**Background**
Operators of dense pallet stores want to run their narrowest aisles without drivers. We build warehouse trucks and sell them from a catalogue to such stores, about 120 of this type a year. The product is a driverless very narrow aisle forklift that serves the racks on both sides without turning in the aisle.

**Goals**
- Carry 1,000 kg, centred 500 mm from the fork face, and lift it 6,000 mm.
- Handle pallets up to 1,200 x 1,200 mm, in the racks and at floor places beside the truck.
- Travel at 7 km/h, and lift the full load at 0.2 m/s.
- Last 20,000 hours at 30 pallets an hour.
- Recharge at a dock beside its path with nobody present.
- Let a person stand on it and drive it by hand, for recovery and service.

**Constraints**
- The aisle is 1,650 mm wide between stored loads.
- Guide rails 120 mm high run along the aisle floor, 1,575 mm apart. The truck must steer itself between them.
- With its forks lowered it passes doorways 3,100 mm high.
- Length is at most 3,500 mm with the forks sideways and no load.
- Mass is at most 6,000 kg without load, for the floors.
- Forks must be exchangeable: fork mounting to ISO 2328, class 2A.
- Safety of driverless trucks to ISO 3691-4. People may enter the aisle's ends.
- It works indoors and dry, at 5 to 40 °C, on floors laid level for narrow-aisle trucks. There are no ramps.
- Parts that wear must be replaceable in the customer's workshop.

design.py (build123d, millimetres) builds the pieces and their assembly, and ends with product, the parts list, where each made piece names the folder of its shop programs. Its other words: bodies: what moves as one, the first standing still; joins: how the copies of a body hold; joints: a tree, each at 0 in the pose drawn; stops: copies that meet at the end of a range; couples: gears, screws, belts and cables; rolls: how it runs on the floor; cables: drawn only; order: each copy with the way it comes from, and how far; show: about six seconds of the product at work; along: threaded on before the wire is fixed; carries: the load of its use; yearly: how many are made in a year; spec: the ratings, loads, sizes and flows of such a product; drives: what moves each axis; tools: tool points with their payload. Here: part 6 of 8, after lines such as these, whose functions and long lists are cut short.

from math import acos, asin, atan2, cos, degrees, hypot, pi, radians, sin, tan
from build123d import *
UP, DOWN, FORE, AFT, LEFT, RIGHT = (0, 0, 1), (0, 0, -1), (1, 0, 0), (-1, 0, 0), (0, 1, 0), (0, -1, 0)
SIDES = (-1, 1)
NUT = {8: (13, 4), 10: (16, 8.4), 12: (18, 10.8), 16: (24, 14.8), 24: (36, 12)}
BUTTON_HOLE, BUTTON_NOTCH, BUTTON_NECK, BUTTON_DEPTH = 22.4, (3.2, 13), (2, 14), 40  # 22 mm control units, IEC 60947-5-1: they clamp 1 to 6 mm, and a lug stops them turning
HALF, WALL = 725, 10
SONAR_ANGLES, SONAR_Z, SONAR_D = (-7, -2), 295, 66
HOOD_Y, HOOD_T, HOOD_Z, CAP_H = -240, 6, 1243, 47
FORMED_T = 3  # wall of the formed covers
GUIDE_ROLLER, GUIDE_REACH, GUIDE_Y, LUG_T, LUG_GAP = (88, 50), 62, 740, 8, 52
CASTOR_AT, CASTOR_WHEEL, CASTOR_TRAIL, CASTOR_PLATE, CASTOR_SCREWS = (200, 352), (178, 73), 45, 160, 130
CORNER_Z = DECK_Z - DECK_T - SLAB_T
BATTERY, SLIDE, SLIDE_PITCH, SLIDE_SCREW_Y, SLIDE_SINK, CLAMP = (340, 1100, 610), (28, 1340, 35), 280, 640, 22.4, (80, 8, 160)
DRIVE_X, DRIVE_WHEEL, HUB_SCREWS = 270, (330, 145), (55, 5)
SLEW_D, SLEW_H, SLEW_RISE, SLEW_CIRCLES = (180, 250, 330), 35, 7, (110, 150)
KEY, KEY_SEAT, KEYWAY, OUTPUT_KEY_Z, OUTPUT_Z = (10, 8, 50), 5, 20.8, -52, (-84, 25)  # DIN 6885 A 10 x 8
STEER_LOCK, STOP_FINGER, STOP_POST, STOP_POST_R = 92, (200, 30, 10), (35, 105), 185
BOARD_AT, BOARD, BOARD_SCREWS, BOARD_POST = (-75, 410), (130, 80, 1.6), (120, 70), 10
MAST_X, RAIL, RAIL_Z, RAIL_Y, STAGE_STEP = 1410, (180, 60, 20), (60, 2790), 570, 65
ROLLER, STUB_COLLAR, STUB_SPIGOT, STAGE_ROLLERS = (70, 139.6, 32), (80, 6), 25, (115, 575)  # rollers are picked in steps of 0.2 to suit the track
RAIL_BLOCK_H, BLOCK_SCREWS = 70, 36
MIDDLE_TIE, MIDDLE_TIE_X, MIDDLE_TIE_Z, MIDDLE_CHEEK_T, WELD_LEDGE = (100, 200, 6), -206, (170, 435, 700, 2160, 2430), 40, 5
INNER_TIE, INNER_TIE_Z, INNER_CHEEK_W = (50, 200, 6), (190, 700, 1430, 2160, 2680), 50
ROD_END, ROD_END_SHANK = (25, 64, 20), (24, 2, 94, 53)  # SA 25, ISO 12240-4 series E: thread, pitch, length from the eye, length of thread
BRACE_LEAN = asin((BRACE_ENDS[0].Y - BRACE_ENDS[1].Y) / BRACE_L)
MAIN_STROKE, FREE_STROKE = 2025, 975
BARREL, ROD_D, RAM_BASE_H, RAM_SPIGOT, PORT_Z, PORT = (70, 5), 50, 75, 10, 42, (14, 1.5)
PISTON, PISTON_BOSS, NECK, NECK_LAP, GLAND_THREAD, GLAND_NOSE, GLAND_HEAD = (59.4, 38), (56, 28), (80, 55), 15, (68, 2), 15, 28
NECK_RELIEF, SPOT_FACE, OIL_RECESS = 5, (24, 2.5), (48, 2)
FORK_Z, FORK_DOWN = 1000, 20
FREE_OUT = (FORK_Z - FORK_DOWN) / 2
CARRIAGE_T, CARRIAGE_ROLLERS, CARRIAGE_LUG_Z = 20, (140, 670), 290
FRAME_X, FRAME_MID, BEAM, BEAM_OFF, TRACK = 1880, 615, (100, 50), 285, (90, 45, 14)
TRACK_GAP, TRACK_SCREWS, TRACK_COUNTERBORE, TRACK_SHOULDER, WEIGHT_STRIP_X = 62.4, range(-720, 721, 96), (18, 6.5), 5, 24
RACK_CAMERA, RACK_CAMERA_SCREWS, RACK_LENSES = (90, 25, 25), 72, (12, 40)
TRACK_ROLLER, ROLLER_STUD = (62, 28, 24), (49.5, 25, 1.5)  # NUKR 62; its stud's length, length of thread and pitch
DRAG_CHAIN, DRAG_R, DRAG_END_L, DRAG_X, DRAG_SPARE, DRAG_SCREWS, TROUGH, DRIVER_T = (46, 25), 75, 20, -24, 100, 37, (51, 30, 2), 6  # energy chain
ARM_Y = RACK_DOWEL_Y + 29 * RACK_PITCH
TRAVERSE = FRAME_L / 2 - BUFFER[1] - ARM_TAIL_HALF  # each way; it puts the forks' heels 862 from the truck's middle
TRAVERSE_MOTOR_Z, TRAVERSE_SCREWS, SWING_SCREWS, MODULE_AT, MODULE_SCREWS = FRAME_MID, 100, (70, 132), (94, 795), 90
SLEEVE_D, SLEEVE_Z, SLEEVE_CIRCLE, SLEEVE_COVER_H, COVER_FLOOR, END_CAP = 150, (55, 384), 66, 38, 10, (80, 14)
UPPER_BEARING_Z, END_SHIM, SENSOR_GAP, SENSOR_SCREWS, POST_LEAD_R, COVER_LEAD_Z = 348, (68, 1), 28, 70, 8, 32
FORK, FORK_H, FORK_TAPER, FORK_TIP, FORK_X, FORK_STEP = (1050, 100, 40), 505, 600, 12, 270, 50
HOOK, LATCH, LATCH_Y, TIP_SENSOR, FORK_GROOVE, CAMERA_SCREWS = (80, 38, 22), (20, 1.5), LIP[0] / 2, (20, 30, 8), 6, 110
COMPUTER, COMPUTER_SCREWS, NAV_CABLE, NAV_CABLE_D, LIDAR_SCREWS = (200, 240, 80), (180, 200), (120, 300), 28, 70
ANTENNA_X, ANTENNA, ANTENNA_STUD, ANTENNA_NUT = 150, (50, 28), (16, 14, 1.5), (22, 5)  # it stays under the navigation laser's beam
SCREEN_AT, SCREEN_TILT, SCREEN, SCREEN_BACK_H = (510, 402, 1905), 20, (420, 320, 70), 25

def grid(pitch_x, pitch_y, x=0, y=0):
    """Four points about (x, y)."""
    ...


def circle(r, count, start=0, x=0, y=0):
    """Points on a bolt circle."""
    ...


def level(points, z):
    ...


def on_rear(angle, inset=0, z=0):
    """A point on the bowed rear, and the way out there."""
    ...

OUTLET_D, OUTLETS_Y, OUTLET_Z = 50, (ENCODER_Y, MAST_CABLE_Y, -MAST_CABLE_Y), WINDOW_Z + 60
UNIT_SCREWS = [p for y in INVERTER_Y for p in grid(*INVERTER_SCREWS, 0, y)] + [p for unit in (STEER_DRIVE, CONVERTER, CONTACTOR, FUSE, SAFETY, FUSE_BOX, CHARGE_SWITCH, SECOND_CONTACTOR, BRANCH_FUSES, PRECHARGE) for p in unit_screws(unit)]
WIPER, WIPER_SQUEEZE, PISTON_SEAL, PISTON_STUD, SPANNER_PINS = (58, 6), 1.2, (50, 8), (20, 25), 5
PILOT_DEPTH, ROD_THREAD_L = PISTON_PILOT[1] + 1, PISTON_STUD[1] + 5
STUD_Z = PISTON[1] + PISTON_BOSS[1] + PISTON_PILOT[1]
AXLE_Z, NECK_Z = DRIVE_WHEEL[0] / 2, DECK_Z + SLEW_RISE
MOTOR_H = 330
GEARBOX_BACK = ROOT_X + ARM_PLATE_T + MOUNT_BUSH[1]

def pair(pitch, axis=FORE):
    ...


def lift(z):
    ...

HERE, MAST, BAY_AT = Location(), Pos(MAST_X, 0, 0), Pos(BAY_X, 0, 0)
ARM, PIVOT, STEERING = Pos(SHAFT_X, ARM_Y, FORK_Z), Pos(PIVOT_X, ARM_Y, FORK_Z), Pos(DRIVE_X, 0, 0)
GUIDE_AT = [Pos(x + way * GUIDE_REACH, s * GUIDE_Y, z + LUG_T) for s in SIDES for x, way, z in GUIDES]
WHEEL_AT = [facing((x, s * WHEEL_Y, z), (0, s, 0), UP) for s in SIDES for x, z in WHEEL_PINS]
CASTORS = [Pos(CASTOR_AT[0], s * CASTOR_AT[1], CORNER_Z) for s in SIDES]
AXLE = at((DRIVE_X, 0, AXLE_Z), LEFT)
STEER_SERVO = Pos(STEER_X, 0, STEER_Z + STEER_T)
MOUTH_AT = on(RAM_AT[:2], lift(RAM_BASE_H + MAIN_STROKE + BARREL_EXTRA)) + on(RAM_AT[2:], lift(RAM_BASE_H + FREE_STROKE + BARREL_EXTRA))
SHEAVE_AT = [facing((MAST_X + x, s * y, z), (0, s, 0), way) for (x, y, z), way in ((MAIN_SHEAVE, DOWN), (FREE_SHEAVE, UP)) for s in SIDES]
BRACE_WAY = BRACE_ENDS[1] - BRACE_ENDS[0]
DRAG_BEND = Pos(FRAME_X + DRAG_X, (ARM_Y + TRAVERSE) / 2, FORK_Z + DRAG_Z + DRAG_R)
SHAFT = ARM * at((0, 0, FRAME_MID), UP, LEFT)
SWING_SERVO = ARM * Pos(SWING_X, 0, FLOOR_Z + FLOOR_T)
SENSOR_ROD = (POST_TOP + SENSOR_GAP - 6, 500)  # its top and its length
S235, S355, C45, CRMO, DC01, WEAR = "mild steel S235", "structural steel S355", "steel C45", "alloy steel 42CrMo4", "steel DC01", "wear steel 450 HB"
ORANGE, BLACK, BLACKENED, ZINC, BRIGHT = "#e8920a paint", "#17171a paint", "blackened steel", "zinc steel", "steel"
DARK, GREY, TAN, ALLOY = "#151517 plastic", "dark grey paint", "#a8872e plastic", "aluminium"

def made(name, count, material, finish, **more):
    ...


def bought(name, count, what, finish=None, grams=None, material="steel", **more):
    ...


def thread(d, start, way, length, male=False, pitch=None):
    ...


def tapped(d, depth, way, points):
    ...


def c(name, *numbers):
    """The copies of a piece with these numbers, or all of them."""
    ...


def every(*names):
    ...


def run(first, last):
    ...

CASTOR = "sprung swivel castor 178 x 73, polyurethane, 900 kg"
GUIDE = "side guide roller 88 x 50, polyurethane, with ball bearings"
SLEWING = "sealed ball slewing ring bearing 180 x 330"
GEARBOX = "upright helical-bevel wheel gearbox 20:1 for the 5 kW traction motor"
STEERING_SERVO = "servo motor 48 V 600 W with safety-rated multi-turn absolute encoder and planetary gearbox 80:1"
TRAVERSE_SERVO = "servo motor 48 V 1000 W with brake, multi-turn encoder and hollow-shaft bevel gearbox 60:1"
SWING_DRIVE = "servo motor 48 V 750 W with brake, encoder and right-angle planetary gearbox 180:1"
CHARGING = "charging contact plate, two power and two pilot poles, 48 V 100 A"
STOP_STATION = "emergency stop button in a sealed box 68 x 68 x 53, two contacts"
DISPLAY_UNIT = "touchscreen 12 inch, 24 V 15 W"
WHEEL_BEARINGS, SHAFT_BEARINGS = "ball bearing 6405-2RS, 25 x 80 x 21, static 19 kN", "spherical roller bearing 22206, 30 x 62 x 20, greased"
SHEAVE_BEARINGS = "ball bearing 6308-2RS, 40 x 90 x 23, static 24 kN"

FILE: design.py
UPPER_BEARINGS = "sealed taper roller bearing 32018, 90 x 140 x 32, static 270 kN"
ENERGY_CHAIN = "energy chain 46 x 25, radius 75, 990 long, with end brackets"
FORK_ARM = "forged fork arm 100 x 40 x 1050, ISO 2328 class 2A, tested to ISO 2330, with a 24 V photocell in its tip"
ROD_END_WAY = Vector(cos(BRACE_LEAN), 0, sin(BRACE_LEAN))
BUTTON_THREAD = [thread(22, (0, 0, -BUTTON_NECK[0]), DOWN, BUTTON_NECK[1] - BUTTON_NECK[0], True, 1.5)]

pieces = dict([
    *[made(name, 1, S235, ORANGE) for name in ("Right wall", "Left wall", "Skirt", "Deck", "Bulkhead", "Front wall", "Base plate", "Shelf", "Top deck", "Hood wall", "Hood frame")],
    made("Door tab", 8, S235, ORANGE), made("Tab", 9, S235, ORANGE), made("Ear pad", 2, S355, ORANGE), made("Ear web", 2, S235, ORANGE), made("Scanner shelf", 3, S235, BLACK),
    *[made(name, 2, S355, ORANGE) for name in ("Leg cheek", "Leg web", "Cheek block", "Wheel cheek")],
    made("Leg plate", 4, S355, ORANGE), made("Leg nose", 2, S355, ORANGE), made("Guide lug", 8, S355, ORANGE), bought("Nose screw", 4, "ISO7380 M6x25", BLACKENED),
    made("Saddle", 2, S355, ORANGE), made("Lower stub", 2, S355, BLACK), made("Brace pad", 2, S355, ORANGE), made("Grab rail", 1, S235, BLACK),
    made("Ballast slab", 1, S235, BLACK), made("Corner slab", 2, S235, BLACK),
    bought("Slab screw", 4, "ISO4762 M16x120"), bought("Corner screw", 4, "ISO4762 M16x120"),

    made("Wheel hub", 4, C45, BLACKENED), made("Wheel spacer", 8, C45, BLACKENED), made("Wheel sleeve", 4, C45, BLACKENED), made("Wheel pin", 4, CRMO, BLACKENED),
    bought("Load tyre", 4, "polyurethane tyre 140 x 160 x 100, 95 Shore A, 2,300 kg rolling, 3,450 kg standing", DARK, 1500, "polyurethane"),
    made("Keeper plate", 8, S235, BLACKENED), bought("Keeper screw", 16, "ISO4017 M10x20"),
    bought("Wheel bearing inner", 8, WHEEL_BEARINGS, BRIGHT, 150), bought("Wheel bearing outer", 8, WHEEL_BEARINGS, BRIGHT, 390),
    bought("Guide roller bush", 4, GUIDE, ZINC, 140), bought("Guide roller", 4, GUIDE, TAN, 700, "polyurethane"),
    bought("Guide screw", 4, "ISO4762 M12x80"), bought("Guide nut", 4, "ISO4032 M12"),
    bought("Castor plate", 2, CASTOR, ZINC, 2500), bought("Castor fork", 2, CASTOR, ZINC, 4000), bought("Castor wheel", 2, CASTOR, DARK, 5500, "polyurethane"),
    bought("Castor screw", 8, "ISO4762 M12x130"),

    bought("Slewing ring outer", 1, SLEWING, BRIGHT, 9000), bought("Slewing ring inner", 1, SLEWING, BRIGHT, 6000), bought("Slewing screw", 8, "ISO4762 M12x45"),
    bought("Drive gearbox", 1, GEARBOX, GREY, 42000, "cast iron", threads=tapped(10, 30, DOWN, level(circle(SLEW_CIRCLES[0], 8, 22.5), NECK_Z))),
    bought("Drive hub", 1, GEARBOX, BRIGHT, 6000, threads=tapped(12, 32, UP, level(circle(*HUB_SCREWS), 40))),
    bought("Drive wheel", 1, "drive wheel 330 x 145, polyurethane on iron", TAN, 24000, "polyurethane"), bought("Hub screw", 5, "ISO4762 M12x40"),
    made("Ring gear", 1, CRMO, BLACKENED), made("Pinion", 2, CRMO, BLACKENED), made("Stop finger", 1, S355, BLACK), made("Stop post", 2, S355, ORANGE), made("Steering post", 2, S235, ZINC), made("Steering plate", 1, S235, BLACK),
    bought("Traction motor", 1, "AC traction motor 48 V 5 kW with speed and temperature sensors", GREY, 42000, threads=tapped(6, 16, DOWN, level(circle(62, 3), MOTOR_H))),
    bought("Motor screw", 8, "ISO4762 M10x110"), bought("Brake", 1, "spring-applied brake 24 V 45 W, 60 N m", ZINC, 5500), bought("Brake screw", 3, "ISO4762 M6x60"),
    bought("Steering post screw", 2, "ISO4762 M16x140"), bought("Steering screw", 4, "ISO4762 M8x20"),
    bought("Steering servo", 1, STEERING_SERVO, BLACK, 8500), bought("Steering output", 1, STEERING_SERVO, BRIGHT, 800),
    bought("Pinion set screw", 2, "ISO4026 M8x12"), bought("Key", 2, "parallel key DIN 6885 A 10 x 8 x 50", BRIGHT, 30),

    bought("Pump unit", 1, "gear pump 16 cm3 on AC motor 48 V 11 kW", GREY, 58000), bought("Pump screw", 4, "ISO4762 M10x35"),
    bought("Valve manifold", 1, "lift manifold 45 l/min, 24 V 40 W, CAN: relief at 140 bar, lowering valve, a holding valve for each outlet, pressure sensor", ALLOY, 4500, "aluminium"), bought("Manifold screw", 4, "ISO4762 M8x25"),
    made("Tank base", 1, S235, BLACK), made("Tank shell", 1, S235, BLACK), made("Tank top", 1, S235, BLACK), bought("Tank screw", 4, "ISO4762 M8x25"),
    bought("Filler", 1, "filler breather with filter, M24 x 1.5", DARK, 80, "PA6", threads=[thread(24, (0, 0, 0), DOWN, 12, True, 1.5)]),
    bought("Return filter", 1, "in-tank return filter 45 l/min with down pipe and flange seal", ALLOY, 900, "aluminium"),
    bought("Suction pipe", 1, "flanged suction pipe DN 25 with strainer and flange seal", ZINC, 1900), bought("Flange screw", 4, "ISO4762 M6x16"),
    bought("Hose fitting", 4, "24 degree cone adaptor with face seal and burst valve, M14 x 1.5", ZINC, 45, threads=[thread(PORT[0], (0, 0, 0), DOWN, 12, True, PORT[1])]),

    made("Panel", 1, "aluminium 5052-H32", ALLOY), bought("Panel screw", 4, "ISO4762 M6x16"),
    bought("Traction inverter", 1, "AC motor controller 48 V 350 A, CAN", DARK, 2800, "aluminium"), bought("Pump inverter", 1, "AC motor controller 48 V 450 A, CAN", DARK, 3000, "aluminium"),
    bought("Steering drive", 1, "servo drive 48 V 50 A, CAN", DARK, 700, "aluminium"), bought("Converter", 1, "isolated DC converter 48 V to 24 V 600 W with enable input, short-circuit proof", ALLOY, 1300, "aluminium"),
    bought("Contactor", 2, "main contactor 48 V 400 A with mirror contact, coil 24 V", DARK, 900, "PA6"), bought("Main fuse", 1, "fuse 400 A in its holder", DARK, 200, "PA6"),
    bought("Charging contactor", 1, "two-pole contactor 48 V 125 A, coil 24 V", DARK, 800, "PA6"), bought("Fuse box", 1, "fuse box 48 V with minus bar: 125, 63, 50, 20 and 10 A", DARK, 450, "PA6"),
    bought("Precharge unit", 1, "precharge unit 48 V: force-guided relay 16 A, coil 24 V, and resistor 4.7 ohm for 100 J", ALLOY, 250, "aluminium"),
    bought("Safety controller", 1, "two-channel safety controller 24 V 8 W with CAN, monitored relay outputs and current-limited sensor supplies", "#e6c200 plastic", 600, "PC"), bought("Unit screw", len(UNIT_SCREWS), "ISO4762 M5x16"),
    bought("Branch fuse box", 1, "fuse box 24 V with minus bar: 7.5, 5, 5, 5 and 3 A", DARK, 200, "PA6"),
    bought("Board post", 4, "hexagon spacer M3 x 10", "brass", 2, "brass", threads=[thread(3, (0, 0, 0), DOWN, 6, True), thread(3, (0, 0, BOARD_POST), DOWN, 7.5)]),
    made("Output board", 1, "FR4", "green"), bought("Board screw", 4, "ISO4762 M3x8"),
    bought("Wall grommet", len(OUTLETS_Y), "cable grommet 50 x 10", "black rubber", 9, "rubber"), bought("Roof grommet", 2, "cable grommet 28 x 8", "black rubber", 4, "rubber"),
    bought("Knee grommet", 2, "cable grommet 22 x 4", "black rubber", 2, "rubber"), bought("Arm grommet", 1, "cable grommet 36 x 25", "black rubber", 11, "rubber"),
    bought("Deck grommet", 4, "cable grommet 50 x 25", "black rubber", 16, "rubber"), bought("Stand grommet", 1, "cable grommet 22 x 6", "black rubber", 3, "rubber"),
    bought("Window trim", 3, "edge protector for 10 mm plate", "black rubber", 25, "rubber"), bought("Shelf trim", 1, "edge protector for 6 mm plate", "black rubber", 17, "rubber"),
    bought("Fan", 2, "fan 180 x 25, 24 V 8 W", DARK, 300, "PBT"), bought("Fan screw", 8, "ISO4762 M4x30"),  # one draws in and one blows out; their rotors are drawn standing
    made("Battery slide", 2, S235, BLACKENED), bought("Slide screw", 4, "ISO10642 M10x50"),
    bought("Battery", 1, "lithium iron phosphate traction battery 48 V 350 Ah with management system (protection, thermistors, shunt, state of charge, CAN) and fuse, in a steel case with plug and signal pins", GREY, 350000,
           threads=[thread(10, (0, s * BATTERY[1] / 2, 60 - SLIDE[2]), (0, -s, 0), 18) for s in SIDES]),
    made("Battery clamp", 2, S235, BLACK), bought("Clamp screw", 6, "ISO4762 M10x25"),
    bought("Charging base", 1, CHARGING, DARK, 1900, "PA6"), bought("Charging block", 1, CHARGING, "#16965a plastic", 2000, "PA6"), bought("Charging bar", 4, CHARGING, "copper", 420, "copper"),
    bought("Charging screw", 4, "ISO4762 M8x45"),
    bought("Safety scanner", 3, "safety laser scanner 275 degrees, 24 V 7 W", DARK, 1100, "aluminium"), bought("Scanner screw", 6, "ISO4762 M6x12"),
    bought("Sonar", 2, "ultrasonic sensor 24 V 1 W in a push-in rubber mount", "black rubber", 150, "rubber"),
    bought("Horn", 1, "horn 24 V 24 W with M8 stud", DARK, 250, threads=[thread(8, (0, 0, 0), DOWN, WALL, True)]), bought("Presence mat", 1, "self-adhesive safety mat 280 x 380", "black rubber", 1300, "rubber"),
    bought("Foot switch", 1, "dead-man foot switch, two contacts", DARK, 450, "aluminium"), bought("Foot switch screw", 2, "ISO4762 M6x16"),

    made("Battery door", 2, DC01, ORANGE), made("Rear door", 1, DC01, ORANGE), made("Bumper rail", 1, S235, BLACK), made("Hood cap", 1, "ABS", DARK), made("Console", 1, "ABS", DARK),
    bought("Door pull", 3, "snap-in flush pull 30 x 95 for 3 mm sheet", DARK, 12, "PA6"),
    bought("Door screw", 12, "ISO7380 M6x12"), bought("Bumper screw", 5, "ISO7380 M6x20"), bought("Cover screw", 8, "ISO7380 M6x12"), bought("Cover washer", 8, "ISO7089 M6"),
    bought("Safety edge", 1, "self-adhesive safety edge 50 x 45", "black rubber", 2400, "rubber"),
    bought("Flank edge", 2, "self-adhesive safety edge 50 x 60, 815 long", "black rubber", 1200, "rubber"),
    bought("Cap post", 4, "hexagon spacer M6 x 44", ZINC, 27, threads=[thread(6, (0, 0, 0), DOWN, 8, True), thread(6, (0, 0, CAP_H - FORMED_T), DOWN, 15)]),
    bought("Joystick", 1, "joystick 24 V, CAN", DARK, 300, "PA6", threads=tapped(5, 10, UP, level(pair(60), 0))),
    bought("Steering knob", 1, "steering input wheel with encoder 24 V, CAN", DARK, 700, "PA6", threads=tapped(5, 10, UP, level(pair(60), 0))), bought("Control screw", 4, "ISO7380 M5x12"),
    bought("Stop button", 2, "emergency stop button 22 mm, two contacts", "#c0281e plastic", 60, "PA6", threads=BUTTON_THREAD),
    bought("Stop station", 3, STOP_STATION, "#e6c200 plastic", 150, "PC"), bought("Stop station head", 3, STOP_STATION, "#c0281e plastic", 40, "PA6"), bought("Station screw", 6, "ISO4762 M4x10"),
    made("Button plate", 1, DC01, BLACK), bought("Button plate screw", 4, "ISO7380 M5x12"), made("Station guard", 2, S235, BLACK),
    bought("Push button", 3, "push button 22 mm", DARK, 40, "PA6", threads=BUTTON_THREAD),
    bought("Key switch", 1, "key switch 22 mm: off, manual, automatic", DARK, 70, "PA6", threads=BUTTON_THREAD),
    bought("Button nut", 6, "ring nut M22 x 1.5", DARK, 3, "PA6", threads=[thread(22, (0, 0, 0), UP, 6, False, 1.5)]),

    made("Outer rail", 2, S355, BLACK), *[made(name, 1, S355, BLACK) for name in ("Bottom tie", "Low tie", "Mid tie", "Top tie")], made("Top rib", 4, S355, BLACK),
    *[made(name, 2, S355, BLACK) for name in ("Mid cheek", "Top web", "Top cheek", "Trunnion", "Upper stub", "Main foot", "Outer lug", "Saddle cap", "Brace")],
    made("Main collar", 4, S355, BLACK), bought("Collar screw", 8, "ISO4017 M10x25", ZINC),
    bought("Saddle screw", 4, "ISO4017 M16x75", BLACKENED), bought("Ear bolt", 4, "ISO4017 M16x40"),
    bought("Rod end", 4, "rod end SA 25, ISO 12240-4, M24 x 2", BLACKENED, 560, threads=[thread(ROD_END_SHANK[0], ROD_END_WAY * ROD_END_SHANK[2], -ROD_END_WAY, ROD_END_SHANK[3], True, ROD_END_SHANK[1])]),  # eye and ball are one piece
    bought("Brace nut", 4, "thin nut ISO 8675 M24 x 2", ZINC, 60, threads=[thread(24, (0, 0, 0), UP, NUT[24][1], False, ROD_END_SHANK[1])]), bought("Brace washer", 4, "large washer ISO 7093, 12", ZINC, 22), bought("Brace bolt", 4, "ISO4017 M12x20"),
    made("Stage rail", 4, S355, BLACK), made("Middle tie", len(MIDDLE_TIE_Z), S355, BLACK), made("Middle cheek", 2 * len(MIDDLE_TIE_Z) - 2, S355, BLACK), made("Head cheek", 2, S355, BLACK), made("Head beam", 1, S355, BLACK), made("Inner foot tie", 1, S355, BLACK),
    *[made(name, 4, S355, BLACK) for name in ("Inner tie", "Gusset")], *[made(name, 2, S355, BLACK) for name in ("Inner lug", "Free foot", "Free collar", "Stop block")], made("Inner cheek", 2 * len(INNER_TIE_Z), S355, BLACK),
    made("Roller stub", 12, S355, BLACK), made("Roller block", 4, S355, BLACK), bought("Block screw", 12, "ISO4762 M12x40", BLACKENED), made("Roller shim", 12, "stainless steel 304", BRIGHT),
    made("Stage strip", 8, WEAR, BRIGHT), made("Carriage strip", 2, WEAR, BRIGHT), bought("Side roller screw", 24, "ISO4762 M4x30"),
    bought("Side roller", 12, "side thrust roller 32 x 36 on needles in a cartridge 56 x 30, static 56 kN", BLACKENED, 520),  # drawn as one piece: its roller turns
    bought("Mast roller", 12, "mast roller, sealed cylindrical roller bearing 70 x 140 x 32", BLACKENED, 2750),  # drawn as one piece: its inner ring is pressed on and its outer ring turns

    made("Ram base", 4, S355, BLACK), made("Main cylinder barrel", 2, S355, BLACK), made("Free cylinder barrel", 2, S355, BLACK),
    made("Ram neck", 4, S355, BLACK, threads=[thread(GLAND_THREAD[0], (0, 0, 0), UP, NECK[1] - NECK_LAP - NECK_RELIEF, False, GLAND_THREAD[1])]),
    made("Gland", 4, "cast iron", BLACKENED, threads=[thread(GLAND_THREAD[0], (0, 0, 3), UP, NECK[1] - NECK_LAP - 8, True, GLAND_THREAD[1])]),
    bought("Piston seal", 4, "piston seal, U-cup 60 x 50 x 8", "black rubber", 8, "rubber NBR"), bought("Wiper", 4, "wiper seal 50 x 58 x 6", "black rubber", 6, "rubber NBR"),
    made("Piston", 4, "cast iron", BRIGHT, threads=[thread(PISTON_STUD[0], (0, 0, STUD_Z + 5), UP, PISTON_STUD[1] - 5, True)]), bought("Guide band", 4, "piston guide strip 15 x 1.5, cut from the roll", TAN, 12, "PTFE", flexible=True),
    *[made(name, 2, C45, "chrome", threads=[thread(PISTON_STUD[0], (0, 0, PILOT_DEPTH), UP, ROD_THREAD_L)]) for name in ("Main cylinder rod", "Free cylinder rod")], made("Ram head", 2, S355, BLACK),
    bought("Ram screw", 4, "ISO4762 M12x35"), bought("Beam screw", 2, "ISO4762 M12x70"), bought("Head screw", 2, "ISO10642 M12x40"), made("Chain guard", 2, S235, BLACK),
    made("Sheave cheek", 8, S355, BLACK), made("Sheave", 2, C45, BLACKENED), made("Hose sheave", 2, C45, BLACKENED), *[made(name, 4, C45, BLACKENED) for name in ("Sheave spacer", "Long spacer", "Sheave sleeve")], made("Sheave pin", 4, CRMO, BLACKENED),
    bought("Sheave bearing inner", 8, SHEAVE_BEARINGS, BRIGHT, 210), bought("Sheave bearing outer", 8, SHEAVE_BEARINGS, BRIGHT, 420),
    bought("Chain anchor", 8, "anchor bolt M16 for leaf chain 15.875", BLACKENED, 240, threads=[thread(16, (0, 0, -42), UP, 85, True)]), bought("Anchor nut", 16, "ISO4032 M16"),
    bought("Slack switch", 4, "slack-chain safety switch with roller lever, two contacts", DARK, 180, "PA6"), bought("Slack switch screw", 8, "ISO4762 M5x16"),
    bought("Hose tee", 2, "hydraulic tee block", ZINC, 900), bought("Tee screw", 4, "ISO4762 M6x50"),
    bought("Height encoder", 2, "draw-wire encoder 24 V, CAN, 2.5 m", DARK, 600, "aluminium"), bought("Encoder screw", 4, "ISO4762 M6x16"),

    *[made(name, 2, S355, BLACK) for name in ("Carriage plate", "Carriage lug", "Traverse beam", "End lug")], *[made(name, 1, S355, BLACK) for name in ("Carriage back", "Carriage front", "End plate", "Left end plate")],
    made("Wire tab", 2, S235, BLACK), made("Traverse track", 2, C45, BLACKENED), bought("Track screw", 2 * len(TRACK_SCREWS), "low-head socket screw DIN 7984 M10x25", BLACKENED, 22, threads=[thread(10, (0, 0, 0), DOWN, 25, True)]),
    made("Weight strip", 1, WEAR, BRIGHT),
    made("Camera post", 2, S235, BLACK), bought("Bracket screw", 4, "ISO4762 M6x16"), bought("Flag screw", 4, "ISO7380 M4x10", BLACKENED),
    bought("Rack camera", 2, "wide-angle 3D camera 4 W, Gigabit Ethernet with PoE", DARK, 90, "aluminium", threads=tapped(4, 8, DOWN, level(pair(RACK_CAMERA_SCREWS), 0))),
    made("Chain trough", 1, DC01, BLACK), made("Chain driver", 1, S235, BLACK), bought("Energy chain screw", 4, "ISO4762 M4x35"),
    bought("Energy chain end", 2, ENERGY_CHAIN, DARK, 15, "PA6"), bought("Energy chain bend", 1, ENERGY_CHAIN, DARK, 170, "PA6"),
    bought("Sensor box", 2, "sealed sensor distributor 24 V with plug sockets", DARK, 90, "PA6"), bought("Ear screw", 8, "ISO4762 M4x12"),
    bought("Ethernet switch", 1, "sealed five-port Gigabit Ethernet switch with PoE and M12 sockets, 24 V 20 W", GREY, 350, "aluminium"),
    made("Rack", 2, C45, BLACKENED), bought("Rack dowel", 2, "ISO2338 16x40"), bought("Rack screw", 10, "ISO4762 M10x110"), bought("End screw", 12, "ISO10642 M12x35"),
    bought("Buffer", 4, "rubber buffer 30 x 20 with M8 stud", "black rubber", 30, "rubber", threads=[thread(8, (0, 0, 0), DOWN, 12, True)]),
    bought("Swing buffer", 2, "rubber buffer 50 x 35 with M10 stud", "black rubber", 110, "rubber", threads=[thread(10, (0, 0, 0), DOWN, 12, True)]),
    made("Arm side", 2, S355, BLACK), made("Arm plate", 2, S355, BLACK), *[made(name, 1, S355, BLACK) for name in ("Arm root", "Arm belly", "Arm floor", "Arm web", "Pivot boss")],
    made("Arm nose", 1, S235, BLACK), made("Arm lid", 1, S355, BLACK), bought("Lid screw", 8, "ISO7380 M5x12"),
    bought("Track roller", 8, "stud track roller NUKR 62, M24 x 1.5", BLACKENED, 800, threads=[thread(24, (0, 0, -ROLLER_STUD[0]), UP, ROLLER_STUD[1], True, ROLLER_STUD[2])]),  # drawn as one piece: its ring turns on the stud
    bought("Roller nut", 8, "thin nut ISO 8675 M24 x 1.5", ZINC, 60, threads=[thread(24, (0, 0, 0), UP, NUT[24][1], False, ROLLER_STUD[2])]),
    made("Traverse pinion", 2, CRMO, BLACKENED), bought("Long key", 5, "parallel key DIN 6885 A 14 x 9 x 80", BRIGHT, 76), bought("Key set screw", 2, "ISO4026 M8x10"),
    made("Pinion shaft", 1, CRMO, BLACKENED), made("Bearing housing", 1, C45, BLACKENED), made("Floating housing", 1, C45, BLACKENED), made("Housing shim", 1, "stainless steel 304", BRIGHT), bought("Housing screw", 8, "ISO4762 M8x30"),
    bought("Shaft bearing inner", 2, SHAFT_BEARINGS, BRIGHT, 90), bought("Shaft bearing outer", 2, SHAFT_BEARINGS, BRIGHT, 190), bought("Mount bush", 4, "rubber bush with steel sleeves 8 x 20 x 29", "black rubber", 30),
    bought("Traverse servo", 1, TRAVERSE_SERVO, BLACK, 13000, threads=tapped(8, 20, FORE, [(GEARBOX_BACK, y, z) for y, z in grid(TRAVERSE_SCREWS, TRAVERSE_SCREWS)])),
    bought("Traverse output", 1, TRAVERSE_SERVO, BRIGHT, 2000), bought("Traverse screw", 4, "ISO4762 M8x45"),
    bought("Swing servo", 1, SWING_DRIVE, BLACK, 11000), bought("Swing output", 1, SWING_DRIVE, BRIGHT, 900, threads=[thread(12, (0, 0, OUTPUT_Z[0]), UP, 28)]), bought("Swing screw", 4, "ISO4762 M8x30"),
    made("Pinion spacer", 1, C45, BLACKENED), made("End washer", 1, S355, BLACKENED), bought("Shaft end screw", 1, "ISO4017 M12x30"),
    bought("Head module", 1, "two-axis servo drive 48 V 60 A with brake outputs, CAN", GREY, 800, "aluminium", threads=tapped(6, 14, UP, level(pair(MODULE_SCREWS), 0))), bought("Module screw", 2, "ISO7380 M6x20"),
    made("King post", 1, CRMO, BLACKENED), bought("Post screw", 8, "ISO4762 M12x45"), made("End shim", 1, "stainless steel 304", BRIGHT), made("End cap", 1, C45, BLACKENED), bought("End cap screw", 4, "ISO4762 M10x35"),
    bought("Upper bearing inner", 1, UPPER_BEARINGS, BRIGHT, 1150), bought("Upper bearing outer", 1, UPPER_BEARINGS, BRIGHT, 600), made("Post ring", 1, C45, BLACKENED),
    bought("Lower bearing inner", 1, "sealed taper roller bearing 32014, 70 x 110 x 25, static 155 kN", BRIGHT, 330), bought("Lower bearing outer", 1, "sealed taper roller bearing 32014, 70 x 110 x 25, static 155 kN", BRIGHT, 510),
    bought("Angle sensor", 1, "contactless angle sensor 24 V, CAN", DARK, 60, "PA6"), bought("Sensor screw", 2, "ISO4762 M5x40"),
    made("Swing sleeve", 1, C45, BLACK), made("Sleeve cover", 1, "aluminium 6061-T6", "black anodised aluminium", threads=[thread(8, (0, 0, -SLEEVE_COVER_H), UP, COVER_FLOOR)]), bought("Sleeve screw", 4, "ISO4762 M6x50"),
    bought("Sensor rod", 1, f"ROD M8x{SENSOR_ROD[1]}"), bought("Sensor nut", 1, "ISO4035 M8"), bought("Sensor magnet", 1, "MAGNET 8x3"),
    made("Carrier web", 2, S355, BLACK), made("Carrier plate", 1, S355, BLACK), made("Hook bar", 2, S355, BLACK),
    bought("Fork", 2, FORK_ARM, BLACK, 42000, threads=[thread(LATCH[0], (0, LATCH_Y, FORK_H), DOWN, HOOK[2], False, LATCH[1])]), bought("Tip sensor", 2, FORK_ARM, DARK, 15, "PA6"), bought("Fork stop screw", 4, "ISO4762 M8x12"),
    bought("Fork latch", 2, "sprung fork latch pin, M20 x 1.5", BLACKENED, 120, threads=[thread(LATCH[0], (0, 0, 0), DOWN, 20, True, LATCH[1])]),
    bought("Pallet sensor", 1, "optical pallet-seated sensor 24 V 1 W", DARK, 50, "PA6"), bought("Pallet camera", 1, "3D pallet camera 6 W, Gigabit Ethernet with PoE", DARK, 450, "aluminium"), bought("Camera screw", 2, "ISO4762 M6x25"),

    made("Roof", 1, S235, BLACK), *[made(name, 2, S235, BLACK) for name in ("Canopy rim", "Canopy rib", "Canopy knee", "Canopy blend", "Canopy post", "Canopy foot")], bought("Foot screw", 8, "ISO4762 M10x25"),
    *[made(name, 1, DC01, ORANGE) for name in ("Navigation box", "Navigation lid", "Screen case", "Screen back")], made("Screen stem", 1, S235, ORANGE), made("Stem flange", 1, S235, BLACK),
    bought("Box vent", 4, "snap-in filter vent 45 x 45", "#7a4a10 plastic", 10, "PA6"), bought("Case screw", 8, "ISO7380 M4x8"), bought("Clinch nut", 12, "CLINCH M4"), bought("Box screw", 4, "ISO7380 M6x8"),
    bought("Vehicle computer", 1, "fanless vehicle computer 24 V 45 W with Wi-Fi, CAN and two Gigabit Ethernet ports", ALLOY, 2600, "aluminium"), bought("Computer screw", 4, "ISO4762 M5x10"),
    bought("Navigation laser", 1, "360 degree navigation laser scanner 24 V 10 W", DARK, 900, "aluminium", threads=tapped(5, 12, UP, level(pair(LIDAR_SCREWS), 0))), bought("Laser screw", 2, "ISO7380 M5x12"),
    bought("Antenna", 1, "outside antenna 2.4 and 5 GHz, 50 ohm, with M16 stud and coaxial lead to an RP-SMA connector", DARK, 70, "PC", threads=[thread(ANTENNA_STUD[0], (0, 0, 0), DOWN, ANTENNA_STUD[1], True, ANTENNA_STUD[2])]),

    bought("Antenna nut", 1, "lock nut M16 x 1.5", DARK, 2, "PA6", threads=[thread(ANTENNA_STUD[0], (0, 0, 0), UP, ANTENNA_NUT[1], False, ANTENNA_STUD[2])]),
    bought("Green lamp", 1, "LED signal lamp 24 V 3 W, green", "#19e673 plastic", 120, "PC"), bought("Red lamp", 1, "LED signal lamp 24 V 3 W, red", "#4a1412 plastic", 120, "PC"), bought("Lamp screw", 4, "ISO7380 M4x10"),
    bought("Stem screw", 3, "ISO4762 M5x10"), bought("Touchscreen", 1, DISPLAY_UNIT, DARK, 1500, "PC"), bought("Touchscreen glass", 1, DISPLAY_UNIT, "white plastic", 180, "glass"), bought("Display screw", 4, "ISO7380 M4x10"),
])

# Bodies and joints

ROLLER_SET = ("Roller stub", "Mast roller")
SHEAVES = ("Hose sheave-1", "Sheave-1", "Hose sheave-2", "Sheave-2")
RAM_CASE = ("Ram base", "Ram neck", "Gland", "Wiper", "Ram screw", "Hose fitting")


def rollers(first):
    return [copy for name in ROLLER_SET for copy in c(name, *run(first, first + 3))]


def side_rollers(*numbers):
    return c("Roller shim", *numbers) + c("Side roller", *numbers) + [copy for k in numbers for copy in c("Side roller screw", 2 * k - 1, 2 * k)]


def anchors(*numbers):
    return c("Chain anchor", *numbers) + [copy for k in numbers for copy in c("Anchor nut", 2 * k - 1, 2 * k)]


def keeper(k):
    return c("Keeper plate", k), c("Keeper screw", 2 * k - 1, 2 * k)


def sheave_mount(k):
    ones = [f"{name}-{k}" for name in ("Sheave pin", "Sheave sleeve", "Sheave spacer", "Long spacer")]
    return sum(keeper(k + 4), ones) + [copy for name in ("Sheave cheek", "Sheave bearing inner") for copy in c(name, 2 * k - 1, 2 * k)]


bodies = {
    "chassis": [],
    "drive unit": every("Slewing ring inner", "Drive gearbox", "Ring gear", "Traction motor", "Stop finger", "Motor screw", "Brake", "Brake screw"),
    "drive wheel": every("Drive hub", "Drive wheel", "Hub screw"),
    "steering pinion": ["Steering output-1", "Pinion-1", "Pinion set screw-1", "Key-1"],
    **{f"load wheel {k}": c("Wheel hub", k) + c("Load tyre", k) + c("Wheel bearing outer", 2 * k - 1, 2 * k) for k in run(1, 4)},
    **{f"guide roller {k}": c("Guide roller", k) for k in run(1, 4)},
    **{f"castor {k}": c("Castor fork", k) for k in (1, 2)},
    **{f"castor wheel {k}": c("Castor wheel", k) for k in (1, 2)},
    "middle stage": c("Stage rail", 1, 2) + every("Middle tie", "Middle cheek", "Head cheek", "Head beam", "Main cylinder rod", "Beam screw") + rollers(1) + c("Piston", 1, 2) + c("Piston seal", 1, 2) + sheave_mount(1) + sheave_mount(2)
    + c("Guide band", 1, 2) + side_rollers(1, 2, 11, 12) + c("Stage strip", 3, 4, 5, 6) + c("Roller block", 3, 4) + c("Block screw", 5, 6, 7, 8) + ["Wire tab-2"],
    "inner stage": c("Stage rail", 3, 4) + every("Inner foot tie", "Inner tie", "Inner cheek", "Inner lug", "Free foot", "Gusset", "Free collar", "Free cylinder barrel", "Carriage strip", "Stop block")
    + rollers(5) + side_rollers(3, 4) + anchors(3, 4, 5, 6) + c("Stage strip", 7, 8) + c("Block screw", 9, 10, 11, 12)
    + [copy for name in RAM_CASE for copy in c(name, 3, 4)] + ["Hose tee-2", "Height encoder-2", *c("Tee screw", 3, 4), *c("Encoder screw", 3, 4)],
    **{f"free ram {k}": c("Free cylinder rod", k) + c("Piston", k + 2) + c("Piston seal", k + 2) + c("Guide band", k + 2) + c("Ram head", k) + c("Chain guard", k) + c("Head screw", k) + sheave_mount(k + 2) for k in (1, 2)},
    **{f"sheave {k}": [name, *c("Sheave bearing outer", 2 * k - 1, 2 * k)] for k, name in enumerate(SHEAVES, 1)},
    "carriage": every("Carriage plate", "Carriage back", "Carriage front", "Carriage lug", "Traverse beam", "Traverse track", "Track screw", "Weight strip", "Rack", "Rack dowel", "Rack screw", "End plate", "Left end plate", "End lug", "End screw", "Buffer",
                      "Camera post", "Bracket screw", "Rack camera", "Flag screw", "Chain trough") + rollers(9) + side_rollers(5, 6, 7, 8) + anchors(7, 8)
    + ["Wire tab-1", "Energy chain end-1", "Sensor box-1", "Ethernet switch-1"] + c("Energy chain screw", 1, 2) + c("Ear screw", 1, 2, 7, 8) + c("Slack switch", 3, 4) + c("Slack switch screw", 5, 6, 7, 8),
    "energy chain": ["Energy chain bend-1"],
    "arm": every("Arm side", "Arm root", "Arm plate", "Arm belly", "Arm floor", "Arm web", "Arm nose", "Pivot boss", "Arm lid", "Lid screw", "Track roller", "Bearing housing", "Floating housing", "Housing shim", "Shaft bearing outer", "Housing screw",
                 "Traverse servo", "Traverse screw", "Swing servo", "Swing screw", "Head module", "Module screw", "King post", "Post screw", "Upper bearing inner", "Lower bearing inner",
                 "End shim", "End cap", "End cap screw", "Arm grommet", "Angle sensor", "Sensor screw", "Roller nut", "Swing buffer", "Mount bush", "Post ring", "Chain driver") + ["Energy chain end-2", *c("Energy chain screw", 3, 4)],
    "pinion shaft": every("Pinion shaft", "Traverse output", "Shaft bearing inner", "Traverse pinion", "Long key", "Key set screw"),
    "swing pinion": ["Swing output-1", "Pinion-2", "Pinion set screw-2", "Key-2", "Pinion spacer-1", "End washer-1", "Shaft end screw-1"],
    "fork carrier": every("Swing sleeve", "Upper bearing outer", "Lower bearing outer", "Sleeve cover", "Sleeve screw", "Sensor rod", "Sensor nut", "Sensor magnet", "Carrier web", "Carrier plate", "Hook bar",
                          "Fork", "Tip sensor", "Fork latch", "Fork stop screw", "Pallet camera", "Camera screw", "Pallet sensor") + ["Sensor box-2", *c("Ear screw", 3, 4, 5, 6)],
}


def joint(name, kind, base, body, place, axis, limits=None, **more):
    return {"name": name, "type": kind, "on": base, "moves": body, "at": list(place.position), "axis": list(axis), **({"range": list(limits)} if limits else {}), **more}


FREE_RAMS, FREE_RANGE = ("free lift", "second free ram"), (-FREE_OUT, FREE_STROKE - FREE_OUT)
TRAVERSE_RANGE, BLOCK_Z = (-TRAVERSE - ARM_Y, TRAVERSE - ARM_Y), RAIL_Z[1] - RAIL_BLOCK_H - ROLLER[1] / 2
INNER_END, CARRIAGE_END = BLOCK_Z - STAGE_ROLLERS[1], BLOCK_Z - FORK_Z - CARRIAGE_ROLLERS[1]  # a little past the chains' stroke, their upper rollers meet the blocks
joints = [
    joint("steering", "hinge", "chassis", "drive unit", STEERING * lift(NECK_Z + SLEW_H / 2), UP, (-STEER_LOCK, STEER_LOCK)),
    joint("traction", "hinge", "drive unit", "drive wheel", AXLE, LEFT),
    joint("main lift", "slide", "chassis", "middle stage", MAST * lift(RAIL_Z[0]), UP, (0, MAIN_STROKE)),
    joint("inner lift", "slide", "middle stage", "inner stage", MAST * lift(RAIL_Z[0]), UP, (0, INNER_END)),
    *[joint(name, "slide", "inner stage", f"free ram {k}", MOUTH_AT[k + 1], UP, FREE_RANGE) for k, name in enumerate(FREE_RAMS, 1)],
    joint("carriage", "slide", "inner stage", "carriage", MAST * lift(FORK_Z + CARRIAGE_ROLLERS[0]), UP, (2 * FREE_RANGE[0], CARRIAGE_END)),
    joint("traverse", "slide", "carriage", "arm", ARM * lift(FRAME_MID), LEFT, TRAVERSE_RANGE),
    joint("energy chain", "slide", "carriage", "energy chain", DRAG_BEND * lift(-DRAG_R), LEFT, [v / 2 for v in TRAVERSE_RANGE], lifts_off=True),  # its bend rolls along the trough
    joint("fork swing", "hinge", "arm", "fork carrier", PIVOT * lift(UPPER_BEARING_Z), UP, (0, 180)),
    joint("steering pinion", "hinge", "chassis", "steering pinion", STEER_SERVO, UP),
    joint("pinion shaft", "hinge", "arm", "pinion shaft", SHAFT, UP),
    joint("swing pinion", "hinge", "arm", "swing pinion", SWING_SERVO, UP),
    *[joint(f"sheave {k}", "hinge", base, f"sheave {k}", SHEAVE_AT[k - 1], LEFT) for k, base in enumerate(("middle stage", "middle stage", "free ram 1", "free ram 2"), 1)],
    *[joint(f"load wheel {k}", "hinge", "chassis", f"load wheel {k}", WHEEL_AT[k - 1], LEFT) for k in run(1, 4)],
    *[joint(f"guide roller {k}", "hinge", "chassis", f"guide roller {k}", GUIDE_AT[k - 1] * lift(LUG_GAP / 2), UP) for k in run(1, 4)],
    *[joint(f"castor {k}", "hinge", "chassis", f"castor {k}", CASTORS[k - 1] * lift(-17), UP) for k in (1, 2)],
    *[joint(f"castor wheel {k}", "hinge", f"castor {k}", f"castor wheel {k}", CASTORS[k - 1] * Pos(-CASTOR_TRAIL, 0, CASTOR_WHEEL[0] / 2 - CORNER_Z), LEFT) for k in (1, 2)],
]

# Joins: all welds are MAG fillet or butt welds, made before painting. Beads, and the locking compound on screws, glands and pistons, are left out


def joined(how, first, *others):
    return [[first, other, how] for other in others]


def paired(how, firsts, seconds):
    return [[a, b, how] for a, b in zip(firsts, seconds)]


def twice(names):
    return [name for name in names for _ in (0, 1)]


WALLS = ("Right wall-1", "Left wall-1")
joins = [
    *paired("weld", 2 * c("Leg plate"), twice(every("Leg cheek", "Leg web"))), *paired("weld", 2 * c("Leg nose"), every("Leg cheek", "Wheel cheek")), *paired("weld", 2 * c("Cheek block"), every("Leg web", "Wheel cheek")),
    *paired("weld", 2 * c("Guide lug"), twice(twice(c("Leg cheek")) + ["Leg web-1", "Leg nose-1", "Leg web-2", "Leg nose-2"])),
    *paired("weld", c("Saddle"), c("Leg cheek")), *paired("weld", c("Saddle"), c("Leg plate", 2, 4)),
    *joined("weld", "Base plate-1", *c("Leg web"), *WALLS, "Bulkhead-1", "Front wall-1"),
    *[j for wall in ("Bulkhead-1", "Front wall-1") for j in joined("weld", wall, *c("Leg plate", 2, 4))],
    *[j for wall in WALLS for j in joined("weld", wall, "Bulkhead-1", "Front wall-1", "Deck-1", "Skirt-1", "Top deck-1")], *paired("weld", WALLS, c("Leg cheek")),
    *joined("weld", "Bulkhead-1", "Deck-1", "Shelf-1", "Top deck-1", "Hood wall-1", "Hood frame-1"), *joined("weld", "Front wall-1", "Shelf-1", "Top deck-1", *c("Ear web")),
    *paired("weld", c("Scanner shelf", 2, 3), c("Wheel cheek")), *joined("weld", "Deck-1", *c("Stop post")), *joined("glue", "Presence mat-1", "Deck-1"),
    *joined("weld", "Deck-1", "Skirt-1", "Hood wall-1"), *joined("weld", "Hood frame-1", "Hood wall-1", "Left wall-1", *c("Tab", 2, 4)),
    *joined("weld", "Right wall-1", *c("Door tab", 1, 2, 3, 4), "Tab-5", "Ear pad-1", "Ear web-1", "Lower stub-1", "Grab rail-1"),
    *joined("weld", "Left wall-1", *c("Door tab", 5, 6, 7, 8), "Tab-6", "Ear pad-2", "Ear web-2", "Lower stub-2"), *paired("weld", c("Ear pad"), c("Ear web")),
    *[j for k in (1, 2) for j in joined("weld", f"Brace pad-{k}", WALLS[k - 1], f"Lower stub-{k}", "Bulkhead-1", "Front wall-1")],
    *joined("weld", "Skirt-1", *c("Tab", 1, 3, 7, 8, 9), "Scanner shelf-1"), *joined("weld", "Tank shell-1", "Tank base-1", "Tank top-1"),
    *[j for tie in every("Bottom tie", "Low tie") for j in joined("weld", tie, *c("Outer rail"))],
    *[j for k in (1, 2) for plate in ("Top web", "Top cheek") for j in joined("weld", f"{plate}-{k}", f"Upper stub-{k}", "Top tie-1", *c("Top rib", 2 * k - 1, 2 * k))],
    *paired("weld", 2 * c("Top web"), every("Outer rail", "Top cheek")), *joined("weld", "Top tie-1", *c("Top rib")), *paired("weld", 2 * c("Mid cheek"), c("Outer rail") + twice(c("Mid tie"))),
    *joined("weld", "Bottom tie-1", *every("Trunnion", "Main foot")), *joined("weld", "Mid tie-1", *c("Outer lug")),
    *paired("weld", every("Main foot", "Station guard"), 2 * c("Outer rail")),
    *paired("weld", 2 * every("Middle cheek", "Head cheek"), twice(c("Middle tie")) + len(MIDDLE_TIE_Z) * c("Stage rail", 1, 2)), *joined("weld", "Middle tie-3", "Wire tab-2"),
    *joined("weld", "Head beam-1", *c("Stage rail", 1, 2), *c("Head cheek"), *c("Sheave cheek", 1, 2, 3, 4)),
    *paired("weld", every("Stage strip", "Carriage strip"), c("Outer rail") + c("Stage rail", 1, 2, 1, 2, 3, 4, 3, 4)),
    *paired("weld", 2 * c("Inner cheek"), twice(every("Inner foot tie", "Inner tie")) + len(INNER_TIE_Z) * c("Stage rail", 3, 4)),
    *[j for tie in every("Inner foot tie", "Inner tie") for j in joined("weld", tie, *c("Stage rail", 3, 4))], *paired("weld", c("Inner lug"), c("Stage rail", 3, 4)),
    *paired("weld", every("Free foot", "Gusset", "Free collar"), 4 * c("Stage rail", 3, 4)), *paired("weld", c("Gusset"), every("Free foot", "Free collar")),
    *paired("weld", c("Roller stub"), twice(every("Stage rail", "Carriage plate"))), *paired("press", c("Mast roller"), c("Roller stub")),
    *paired("weld", every("Ram base", "Ram neck"), 2 * every("Main cylinder barrel", "Free cylinder barrel")), *paired("press", c("Wiper"), c("Gland")),
    *paired("weld", 2 * c("Sheave cheek", 5, 6, 7, 8), twice(every("Ram head", "Chain guard"))), *paired("press", c("Sheave bearing outer"), twice(SHEAVES)),
    *paired("press", c("Wheel bearing outer"), twice(c("Wheel hub"))),
    *paired("glue", c("Load tyre"), c("Wheel hub")),  # its supplier casts the tyre onto the primed hub
    *[j for plate in c("Carriage plate") for j in joined("weld", plate, *every("Carriage back", "Carriage front", "Traverse beam"))],
    *joined("weld", "Carriage front-1", *c("Traverse beam")), *joined("weld", "Carriage back-1", "Wire tab-1"),
    *paired("weld", c("Carriage lug"), c("Carriage plate")), *joined("weld", "Traverse beam-1", "Weight strip-1", "Chain trough-1"), *joined("weld", "Traverse beam-2", *c("End lug")),
    *paired("press", c("Rack dowel"), c("Traverse beam")),
    *joined("weld", "Arm root-1", "Chain driver-1"), *joined("press", "Arm root-1", *c("Mount bush")),
    *[j for side in c("Arm side") for j in joined("weld", side, *every("Arm root", "Arm plate", "Arm belly", "Arm floor", "Arm web", "Arm nose"))], *joined("weld", "Pivot boss-1", "Arm floor-1", "Arm nose-1"),
    *joined("weld", "Arm belly-1", "Arm plate-1", "Arm floor-1"), *joined("weld", "Arm web-1", "Arm plate-2", "Arm floor-1"),
    *joined("press", "Shaft bearing outer-1", "Bearing housing-1"), *joined("press", "Pinion shaft-1", *c("Shaft bearing inner")),
    *joined("press", "Swing sleeve-1", "Upper bearing outer-1", "Lower bearing outer-1"), *joined("press", "King post-1", "Upper bearing inner-1", "Lower bearing inner-1"),
    *joined("weld", "Swing sleeve-1", *c("Carrier web")), *joined("weld", "Carrier plate-1", *every("Carrier web", "Hook bar")),
    *joined("weld", "Roof-1", *every("Canopy rim", "Canopy rib", "Canopy knee")), *paired("weld", 2 * c("Canopy post"), every("Canopy knee", "Canopy foot")),
    *paired("weld", c("Canopy knee"), c("Canopy rim")), *paired("weld", 2 * c("Canopy blend"), every("Canopy knee", "Canopy rim")),
    *paired("press", c("Clinch nut"), [sheet for sheet in every("Navigation box", "Screen back", "Screen case") for _ in range(4)]),
    *joined("weld", "Screen stem-1", "Screen case-1", "Stem flange-1"),
    *paired("snap", c("Door pull"), every("Battery door", "Rear door")), *joined("snap", "Navigation box-1", *c("Box vent")), *joined("press", "Skirt-1", *c("Sonar")),
    *joined("glue", "Safety edge-1", "Bumper rail-1"), *paired("glue", c("Flank edge"), WALLS), *joined("glue", "Sensor magnet-1", "Sensor rod-1"),
]

# Order of assembly. The chassis stands on trestles, and the mast is built lying on its back; the painting of each weldment is no step here


def put(way, travel, *what):
    """One step: the way that it comes from, and how far."""
    return {"put": [copy for item in what for copy in ([item] if isinstance(item, str) else item)], "from": list(way), "travel": travel}


def by_path(moves, *what):
    """One step, by several straight moves from its place outward."""
    return {**first(*what), "path": [list(move) for move in moves]}


def first(*what):
    return {"put": put(UP, 0, *what)["put"]}


def group(name, *steps):
    return {"group": name, "steps": list(steps)}


def outward(s):
    return (0, s, 0)


def each_side(travel, right, left):
    """Two steps, one from each side."""
    return put(RIGHT, travel, right), put(LEFT, travel, left)


def along_screws(name, places, travel, start=1):
    """A step for each screw, along its own axis."""
    return [put((place * lift(1)).position - place.position, travel, f"{name}-{k}") for k, place in enumerate(places, start)]


def leg(k, s):
    return group(f"leg {k}", first(f"Leg cheek-{k}"), put(outward(-s), 120, c("Leg plate", 2 * k - 1, 2 * k), c("Leg nose", k)), put(outward(s), 40, c("Nose screw", 2 * k - 1, 2 * k)),
                 *[put(outward(-s), 60, c(name, k)) for name in ("Leg web", "Cheek block", "Wheel cheek")],
                 put(AFT, 100, c("Guide lug", 4 * k - 3, 4 * k - 2)), put(FORE, 100, c("Guide lug", 4 * k - 1, 4 * k)), put(UP, 100, c("Saddle", k)), put(outward(-s), 50, c("Scanner shelf", k + 1)))


def wall(k, s):
    return group(f"wall {k}", first(WALLS[k - 1]), put(outward(-s), 50, c("Door tab", *run(4 * k - 3, 4 * k)), c("Tab", 4 + k), c("Brace pad", k)), put(outward(s), 50, c("Lower stub", k)))


def on_two_bearings(name, k, core, bearing, s, *more):
    return group(f"{name} {k}", first(core), *more, *[put(outward(way), 50, f"{bearing} inner-{j}", f"{bearing} outer-{j}") for way, j in ((-s, 2 * k - 1), (s, 2 * k))])


def keeper_steps(k, side, way):
    plate, screws = keeper(k)
    return put(way, 100, plate), put(outward(side), 30, screws)


def load_wheel(k, s):
    return (on_two_bearings("load wheel", k, f"Wheel hub-{k}", "Wheel bearing", s, put(outward(s), 170, f"Load tyre-{k}", f"Wheel sleeve-{k}")), put(UP, 160, f"@load wheel {k}"),
            put(UP, 130, c("Wheel spacer", 2 * k - 1, 2 * k)), put(outward(s), 220, f"Wheel pin-{k}"), *keeper_steps(k, -s, UP))


def sheave(k, s):
    wheel = on_two_bearings("sheave", k, SHEAVES[k - 1], "Sheave bearing", s, put(outward(s), 60, f"Sheave sleeve-{k}"))
    side = -s if k <= 2 else s
    return (group(wheel["group"], *wheel["steps"], put(outward(-s), 30, f"Long spacer-{k}")), put(FORE, 170, f"@sheave {k}"), put(FORE, 130, f"Sheave spacer-{k}"),
            put(outward(side), 140, f"Sheave pin-{k}"), *keeper_steps(k + 4, side, FORE))


def roller_steps(start, *names):
    return [step for name in names for step in each_side(45, c(name, start, start + 1), c(name, start + 2, start + 3))]


def side_roller_steps(k, way):
    return [put(way, 45, what) for what in (c("Roller shim", k), c("Side roller", k), c("Side roller screw", 2 * k - 1, 2 * k))]


def in_stubs(*numbers):
    return [step for k in numbers for step in side_roller_steps(k, RIGHT if k % 2 else LEFT)]


def roller_blocks(start):
    """They go in from above once the next stage is in, and come out that way to be shimmed."""
    groups = [group(f"roller block {k}", first(f"Roller block-{k}"), *side_roller_steps(k + 8, outward(-s))) for k, s in enumerate(SIDES, start)]
    return *groups, put(UP, 150, f"@roller block {start}", f"@roller block {start + 1}"), put(FORE, 50, c("Block screw", *run(2 * start - 1, 2 * start + 2)))


def through_web(moves, *what):
    """One step inside the arm: after these moves it leaves forward through the web's opening, and upward."""
    return by_path([*moves, (430, 0, 0), (0, 0, 400)], *what)


def slack_switches(start):
    return put(UP, 120, c("Slack switch", start, start + 1)), put(UP, 100, c("Slack switch screw", *run(2 * start - 1, 2 * start + 2)))


def anchor_steps(*numbers, path=((0, 0, -200),)):
    return (put(UP, 40, c("Anchor nut", *[2 * k for k in numbers])), put(UP, 90, c("Chain anchor", *numbers)), by_path(path, c("Anchor nut", *[2 * k - 1 for k in numbers])))


def ram(k):
    barrel, rod = (every(f"Main cylinder {part}", f"Free cylinder {part}")[k - 1] for part in ("barrel", "rod"))
    return group(f"ram {k}", first(barrel), put(DOWN, 30, f"Ram base-{k}"), put(UP, 40, f"Ram neck-{k}"),
                 group(f"plunger {k}", first(rod), put(DOWN, 50, f"Piston-{k}"), put(DOWN, 30, f"Piston seal-{k}"), {**first(f"Guide band-{k}"), "in_place": "wound"}), put(UP, 2200 if k < 3 else 650, f"@plunger {k}"),
                 group(f"gland {k}", first(f"Gland-{k}"), put(UP, 20, f"Wiper-{k}")), put(UP, 680, f"@gland {k}"))


def pinion_steps(k, key):
    return put(LEFT, 30, f"Key-{key}"), put(DOWN, 80, f"Pinion-{k}"), put(RIGHT, 25, f"Pinion set screw-{k}")


def brace(k, s):
    way = Vector(BRACE_WAY.X, s * BRACE_WAY.Y, BRACE_WAY.Z).normalized()
    return group(f"brace {k}", first(f"Brace-{k}"), *[put(way * w, 60, f"{name}-{j}") for w, j in ((-1, 2 * k - 1), (1, 2 * k)) for name in ("Brace nut", "Rod end")])


SCREEN_IN = Vector(0, cos(radians(SCREEN_TILT)), sin(radians(SCREEN_TILT)))
chassis_steps = [
    first("Base plate-1"), leg(1, -1), put(DOWN, 150, "@leg 1"), leg(2, 1), put(DOWN, 150, "@leg 2"),
    put(UP, 100, "Bulkhead-1", "Front wall-1"), put(UP, 400, "Shelf-1"), put(UP, 50, "Top deck-1"), put(AFT, 100, "Deck-1"), put(UP, 50, c("Stop post")),
    wall(1, -1), put(RIGHT, 200, "@wall 1"), wall(2, 1), put(LEFT, 200, "@wall 2"),
    group("skirt", first("Skirt-1"), put(FORE, 50, c("Tab", 7, 8, 9), "Scanner shelf-1")), put(AFT, 200, "@skirt"),
    put(UP, 100, "Hood wall-1"), put(UP, 100, "Hood frame-1"), put(AFT, 100, c("Tab", 1, 2, 3, 4)), put(UP, 400, "Grab rail-1"),
    put(FORE, 250, c("Ear web")), put(FORE, 100, c("Ear pad")),
    group("ballast", first("Ballast slab-1"), put(UP, 50, c("Battery slide")), put(UP, 60, c("Slide screw"))),
    by_path([(0, 0, 160), (0, -1500, 0)], "@ballast"), put(UP, 170, c("Slab screw")),
    *[by_path([(0, -s * 130, 0), (0, 0, -400)], f"Corner slab-{k}") for k, s in enumerate(SIDES, 1)], put(DOWN, 240, c("Corner screw")),
    *[put(DOWN, 260, c("Castor plate", k), c("Castor fork", k), c("Castor wheel", k)) for k in (1, 2)], put(DOWN, 240, c("Castor screw")),
    *[step for k, s in enumerate((-1, -1, 1, 1), 1) for step in load_wheel(k, s)],
    *[put(outward(s), 100, f"Guide roller bush-{k}", f"Guide roller-{k}") for k, s in enumerate((-1, -1, 1, 1), 1)], put(DOWN, 90, c("Guide screw")), put(UP, 20, c("Guide nut")),
]
power_steps = [
    put(UP, 50, c("Deck grommet"), "Shelf trim-1"), put(AFT, 30, c("Window trim")),
    put(UP, 900, "Slewing ring outer-1", "Slewing ring inner-1"), put(UP, 70, c("Slewing screw")),
    group("wheel unit", first("Drive gearbox-1", "Drive hub-1"), put(RIGHT, 160, "Drive wheel-1"), put(RIGHT, 150, c("Hub screw"))), put(DOWN, 410, "@wheel unit"),
    put(UP, 850, "Ring gear-1"), put(UP, 900, "Traction motor-1"), by_path([(15, 0, 0), (0, 0, 30), (0, 300, 0), (-30, 0, 0), (0, 0, 850)], "Stop finger-1"), put(UP, 130, c("Motor screw")), put(UP, 480, "Brake-1"), put(UP, 80, c("Brake screw")),
    put(UP, 130, c("Steering post")),
    group("steering servo", first("Steering servo-1", "Steering output-1"), put(DOWN, 100, "Steering plate-1"), put(UP, 30, c("Steering screw")), *pinion_steps(1, 1)),
    put(UP, 850, "@steering servo"), put(UP, 160, c("Steering post screw")),
    put(UP, 880, "Pump unit-1"), put(UP, 50, c("Pump screw")), put(AFT, 250, "Valve manifold-1"), put(UP, 40, c("Manifold screw")),
    group("tank", first("Tank shell-1"), put(DOWN, 30, "Tank base-1"), put(UP, 30, "Tank top-1"), put(UP, 30, "Filler-1"),
          put(UP, 730, "Return filter-1", "Suction pipe-1"), put(UP, 70, c("Flange screw"))), put(UP, 920, "@tank"), put(UP, 40, c("Tank screw")),
    put(FORE, 40, c("Wall grommet")), put(LEFT, 300, "Fan-1"), put(RIGHT, 300, "Fan-2"), put(LEFT, 50, c("Fan screw", 1, 2, 3, 4)), put(RIGHT, 50, c("Fan screw", 5, 6, 7, 8)),
    group("button plate", first("Button plate-1"), put(UP, 60, "Stop button-1", "Push button-1", "Key switch-1"), put(DOWN, 50, c("Button nut", 1, 3, 6))), put(UP, 80, "@button plate"), put(UP, 60, c("Button plate screw")),
    put(UP, 60, "Stop station-3", "Stop station head-3"), put(UP, 100, c("Station screw", 5, 6)),
    put(FORE, 50, "Horn-1"), put(LEFT, 30, "Stand grommet-1"), put(UP, 100, "Presence mat-1", "Foot switch-1"), put(UP, 50, c("Foot switch screw")),
    group("panel", first("Panel-1"), put(UP, 50, every("Traction inverter", "Pump inverter", "Steering drive", "Converter", "Contactor", "Charging contactor", "Precharge unit", "Main fuse", "Fuse box", "Branch fuse box", "Safety controller")),
          put(UP, 30, c("Unit screw")), put(UP, 20, c("Board post")), put(UP, 30, "Output board-1"), put(UP, 20, c("Board screw"))), put(UP, 360, "@panel"), put(UP, 30, c("Panel screw")),
    put(DOWN, 250, "Safety scanner-1"), put(DOWN, 130, c("Scanner screw", 1, 2)), put(UP, 150, c("Safety scanner", 2, 3)), put(UP, 130, c("Scanner screw", 3, 4, 5, 6)),
    *[put(on_rear(a)[1], 60, f"Sonar-{k}") for k, a in enumerate(SONAR_ANGLES, 1)],
    put(RIGHT, 60, every("Charging base", "Charging block", "Charging bar")), put(RIGHT, 70, c("Charging screw")),
]
